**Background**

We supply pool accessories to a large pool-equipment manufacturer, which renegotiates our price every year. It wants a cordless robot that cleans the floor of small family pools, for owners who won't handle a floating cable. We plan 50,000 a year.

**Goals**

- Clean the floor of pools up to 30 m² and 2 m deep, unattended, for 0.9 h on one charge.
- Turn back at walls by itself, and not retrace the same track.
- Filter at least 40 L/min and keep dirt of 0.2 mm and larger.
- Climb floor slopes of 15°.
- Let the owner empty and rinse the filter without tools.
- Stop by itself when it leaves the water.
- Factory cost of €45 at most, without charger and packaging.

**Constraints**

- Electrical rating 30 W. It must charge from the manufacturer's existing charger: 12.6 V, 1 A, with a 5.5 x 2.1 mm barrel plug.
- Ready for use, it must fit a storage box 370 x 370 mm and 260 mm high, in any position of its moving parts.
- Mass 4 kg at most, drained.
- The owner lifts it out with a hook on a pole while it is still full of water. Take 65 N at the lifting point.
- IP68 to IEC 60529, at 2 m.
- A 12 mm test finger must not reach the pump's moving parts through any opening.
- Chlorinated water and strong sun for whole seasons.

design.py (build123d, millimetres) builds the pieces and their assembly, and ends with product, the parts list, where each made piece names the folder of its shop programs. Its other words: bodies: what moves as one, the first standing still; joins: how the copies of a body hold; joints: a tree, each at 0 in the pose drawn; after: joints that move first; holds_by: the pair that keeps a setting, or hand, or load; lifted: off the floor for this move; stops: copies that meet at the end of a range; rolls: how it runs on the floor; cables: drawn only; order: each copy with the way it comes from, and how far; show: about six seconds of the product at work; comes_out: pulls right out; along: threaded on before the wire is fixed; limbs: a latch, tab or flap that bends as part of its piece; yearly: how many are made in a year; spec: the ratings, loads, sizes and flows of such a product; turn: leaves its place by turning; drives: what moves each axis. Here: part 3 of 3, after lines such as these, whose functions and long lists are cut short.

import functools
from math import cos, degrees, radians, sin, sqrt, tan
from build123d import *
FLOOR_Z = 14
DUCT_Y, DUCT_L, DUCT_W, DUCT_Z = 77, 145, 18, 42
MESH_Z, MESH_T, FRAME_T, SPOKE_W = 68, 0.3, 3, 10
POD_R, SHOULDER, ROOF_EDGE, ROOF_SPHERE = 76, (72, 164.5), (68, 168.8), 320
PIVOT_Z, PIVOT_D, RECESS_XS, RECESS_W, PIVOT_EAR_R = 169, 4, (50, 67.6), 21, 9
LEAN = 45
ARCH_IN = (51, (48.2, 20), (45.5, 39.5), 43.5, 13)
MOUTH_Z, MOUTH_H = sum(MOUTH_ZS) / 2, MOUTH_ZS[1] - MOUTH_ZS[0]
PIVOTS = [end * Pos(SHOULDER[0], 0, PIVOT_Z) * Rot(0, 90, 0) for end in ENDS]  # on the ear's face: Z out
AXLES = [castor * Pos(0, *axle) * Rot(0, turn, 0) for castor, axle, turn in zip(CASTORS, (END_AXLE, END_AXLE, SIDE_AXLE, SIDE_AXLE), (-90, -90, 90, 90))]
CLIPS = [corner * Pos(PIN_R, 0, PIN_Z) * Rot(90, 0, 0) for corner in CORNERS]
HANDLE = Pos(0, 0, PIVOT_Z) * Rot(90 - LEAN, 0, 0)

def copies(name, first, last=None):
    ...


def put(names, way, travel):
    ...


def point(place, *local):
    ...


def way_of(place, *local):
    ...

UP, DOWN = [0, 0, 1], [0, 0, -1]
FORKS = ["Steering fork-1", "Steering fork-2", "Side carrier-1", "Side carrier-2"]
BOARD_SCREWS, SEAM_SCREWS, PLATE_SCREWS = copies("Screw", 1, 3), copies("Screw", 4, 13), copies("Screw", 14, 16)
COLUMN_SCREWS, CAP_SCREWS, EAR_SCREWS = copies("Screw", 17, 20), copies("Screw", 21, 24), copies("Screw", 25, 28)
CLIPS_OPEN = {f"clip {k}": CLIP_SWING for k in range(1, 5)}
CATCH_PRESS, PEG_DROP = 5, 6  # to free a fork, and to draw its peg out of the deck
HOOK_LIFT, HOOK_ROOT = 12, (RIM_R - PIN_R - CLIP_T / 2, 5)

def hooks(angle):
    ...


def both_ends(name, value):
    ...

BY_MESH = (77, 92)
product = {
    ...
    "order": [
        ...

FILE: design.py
        *[step for k, (name, place) in enumerate(zip(FORKS, AXLES), 1) for step in (
            {"group": f"castor {k}", "steps": [
                {"put": [name]},
                put(f"Wheel-{k}", DOWN, 40),
                put(f"Axle-{k}", way_of(place, 0, 0, 1), 40),
                put(f"Axle E-clip-{k}", way_of(place, -1, 0, 0), 15)]},
            put(f"@castor {k}", DOWN, 80))],
        {"group": "screen", "steps": [{"put": ["Filter mesh-1"]}, put("Screen frame-1", UP, 10)]},  # moulded on, not put on
        put("@screen", UP, 30),
        {"group": "cover", "steps": [
            {"put": ["Dome-1"]},
            {"group": "pod", "steps": [
                {"put": ["Pod cap-1"]},
                put("Top disc-1", UP, 20),
                put("Diverter-1", DOWN, 50),
                put("Washer-1", DOWN, 45),
                put("Diverter screw-1", DOWN, 65),
                put("Pump housing-1", DOWN, 45),
                put(COLUMN_SCREWS, DOWN, 50),
                {"group": "handle", "steps": [{"put": copies("Magnet", 1, 2)}, put("Handle-1", UP, 10)]},  # moulded on, not put on
                {**put("@handle", UP, 42), "turn": {"at": [0, 0, PIVOT_Z], "axis": [1, 0, 0], "angle": LEAN}},
                *[put(f"Pivot screw-{k}", way_of(place, 0, 0, 1), 35) for k, place in enumerate(PIVOTS, 1)]]},
            put("@pod", UP, 20),
            put(CAP_SCREWS, DOWN, 70),
            {"group": "sealed unit", "steps": [
                {"put": ["Sealed lid-1"]},
                {"group": "drive", "steps": [
                    {"put": ["Motor mount-1"]},
                    put("Shaft seal-2", DOWN, 35),
                    put("Shaft seal-1", DOWN, 35),
                    put(["Pump motor-1", "Motor shaft-1"], DOWN, 70),
                    put(copies("Sealing washer", 1, 2), UP, 45),
                    put(copies("Patch-locked motor screw", 1, 2), UP, 50),
                    put("Mount O-ring-1", DOWN, 70)]},
                put("@drive", UP, 80),
                put("Chamber plate-1", UP, 45),
                put(PLATE_SCREWS, UP, 55),
                put("Hall sensor-1", DOWN, 70),
                put("Control board-1", DOWN, 50),
                put(BOARD_SCREWS, DOWN, 60),
                put("Battery pad-2", DOWN, 60),
                {"group": "cup", "steps": [
                    {"put": ["Sealed cup-1"]},
                    put("Screen gasket-1", DOWN, 70),
                    put("Power switch-1", UP, 80),
                    put("Switch boot-1", DOWN, 20),
                    put("Charging socket-1", DOWN, 25),
                    put("Socket nut-1", UP, 70),
                    put("Socket cap-1", DOWN, 10),
                    put(copies("Probe O-ring", 1, 2), DOWN, 15),
                    put(copies("Water probe", 1, 2), DOWN, 20),
                    put(copies("Solder tag", 1, 2), UP, 70),
                    put(copies("Probe nut", 1, 2), UP, 70),
                    put("Battery pad-1", UP, 70),
                    put("Battery pack-1", UP, 70),
                    put("Main O-ring-1", UP, 20)]},
                put("@cup", DOWN, 60),
                put(SEAM_SCREWS, DOWN, 30),
                put("Impeller-1", UP, 25),
                put("Impeller nut-1", UP, 10)]},
            put("@sealed unit", DOWN, 90),
            put(EAR_SCREWS, DOWN, 60)]},
        put("@cover", UP, 80),
        *[step for k, place in enumerate(CLIPS, 1) for step in (
            {"put": [f"Clip-{k}"], "path": [[0, 0, 1], way_of(place, 20, 0, 0)]},
            put(f"Clip pin-{k}", way_of(place, 0, 0, 1), 45))],
    ],
    "show": [
        {"move": {"roll": 200, "pump": -1440, "handle": 90, **both_ends("flap", 50)}, "seconds": 1.4, "steady": True},
        {"move": {"handle": 45, **both_ends("flap", 0)}, "seconds": 0.5},
        {"move": {"pump": -720, "diverter": 180}, "seconds": 0.6},
        {"move": {"roll": 0, "pump": 720, "handle": 0, **both_ends("flap", 50)}, "seconds": 1.4, "steady": True},
        {"move": {"handle": 45, **both_ends("flap", 0), **hooks(HOOK_LIFT)}, "seconds": 0.3},
        {"move": CLIPS_OPEN, "seconds": 0.4},
        {"move": {"cover": 80, **both_ends("catch", CATCH_PRESS)}, "seconds": 0.8},
        {"move": both_ends("steering.slide", -PEG_DROP), "seconds": 0.2},
        {"move": both_ends("steering.turn", -180), "seconds": 0.6},
        {"move": both_ends("steering.slide", 0), "seconds": 0.2},
    ],
    "spec": {"size": [330, 330, None], "grams": 2700, "volts": 12.6, "watts": 30, "run_hours": 0.9, "ip": 68, "depth_m": 2,
             "loads": [{"on": "Handle-1", "newtons": 65, "way": way_of(HANDLE, 0, 1, 0), "at": point(HANDLE, 0, ARCH_IN[3], 0)}],  # lifted out, full of water
             "flows": [  # from the inlets to the mesh, and from the mesh to the outlets
                 *[{"of": "water", "bar": 0.2, "in": [0, way * DUCT_Y, FLOOR_Z + 2], "out": [*BY_MESH, MESH_Z - 15], "open": {flap: 60}, "bore": 8}
                   for way, flap in ((-1, "front flap"), (1, "rear flap"))],
                 *[{"of": "water", "bar": 0.2, "in": [*BY_MESH, MESH_Z + 8], "out": [15, way * (POD_R - 1), MOUTH_Z], "open": {"diverter": angle}, "bore": 8}
                   for way, angle in ((-1, 0), (1, 180))]]},
}
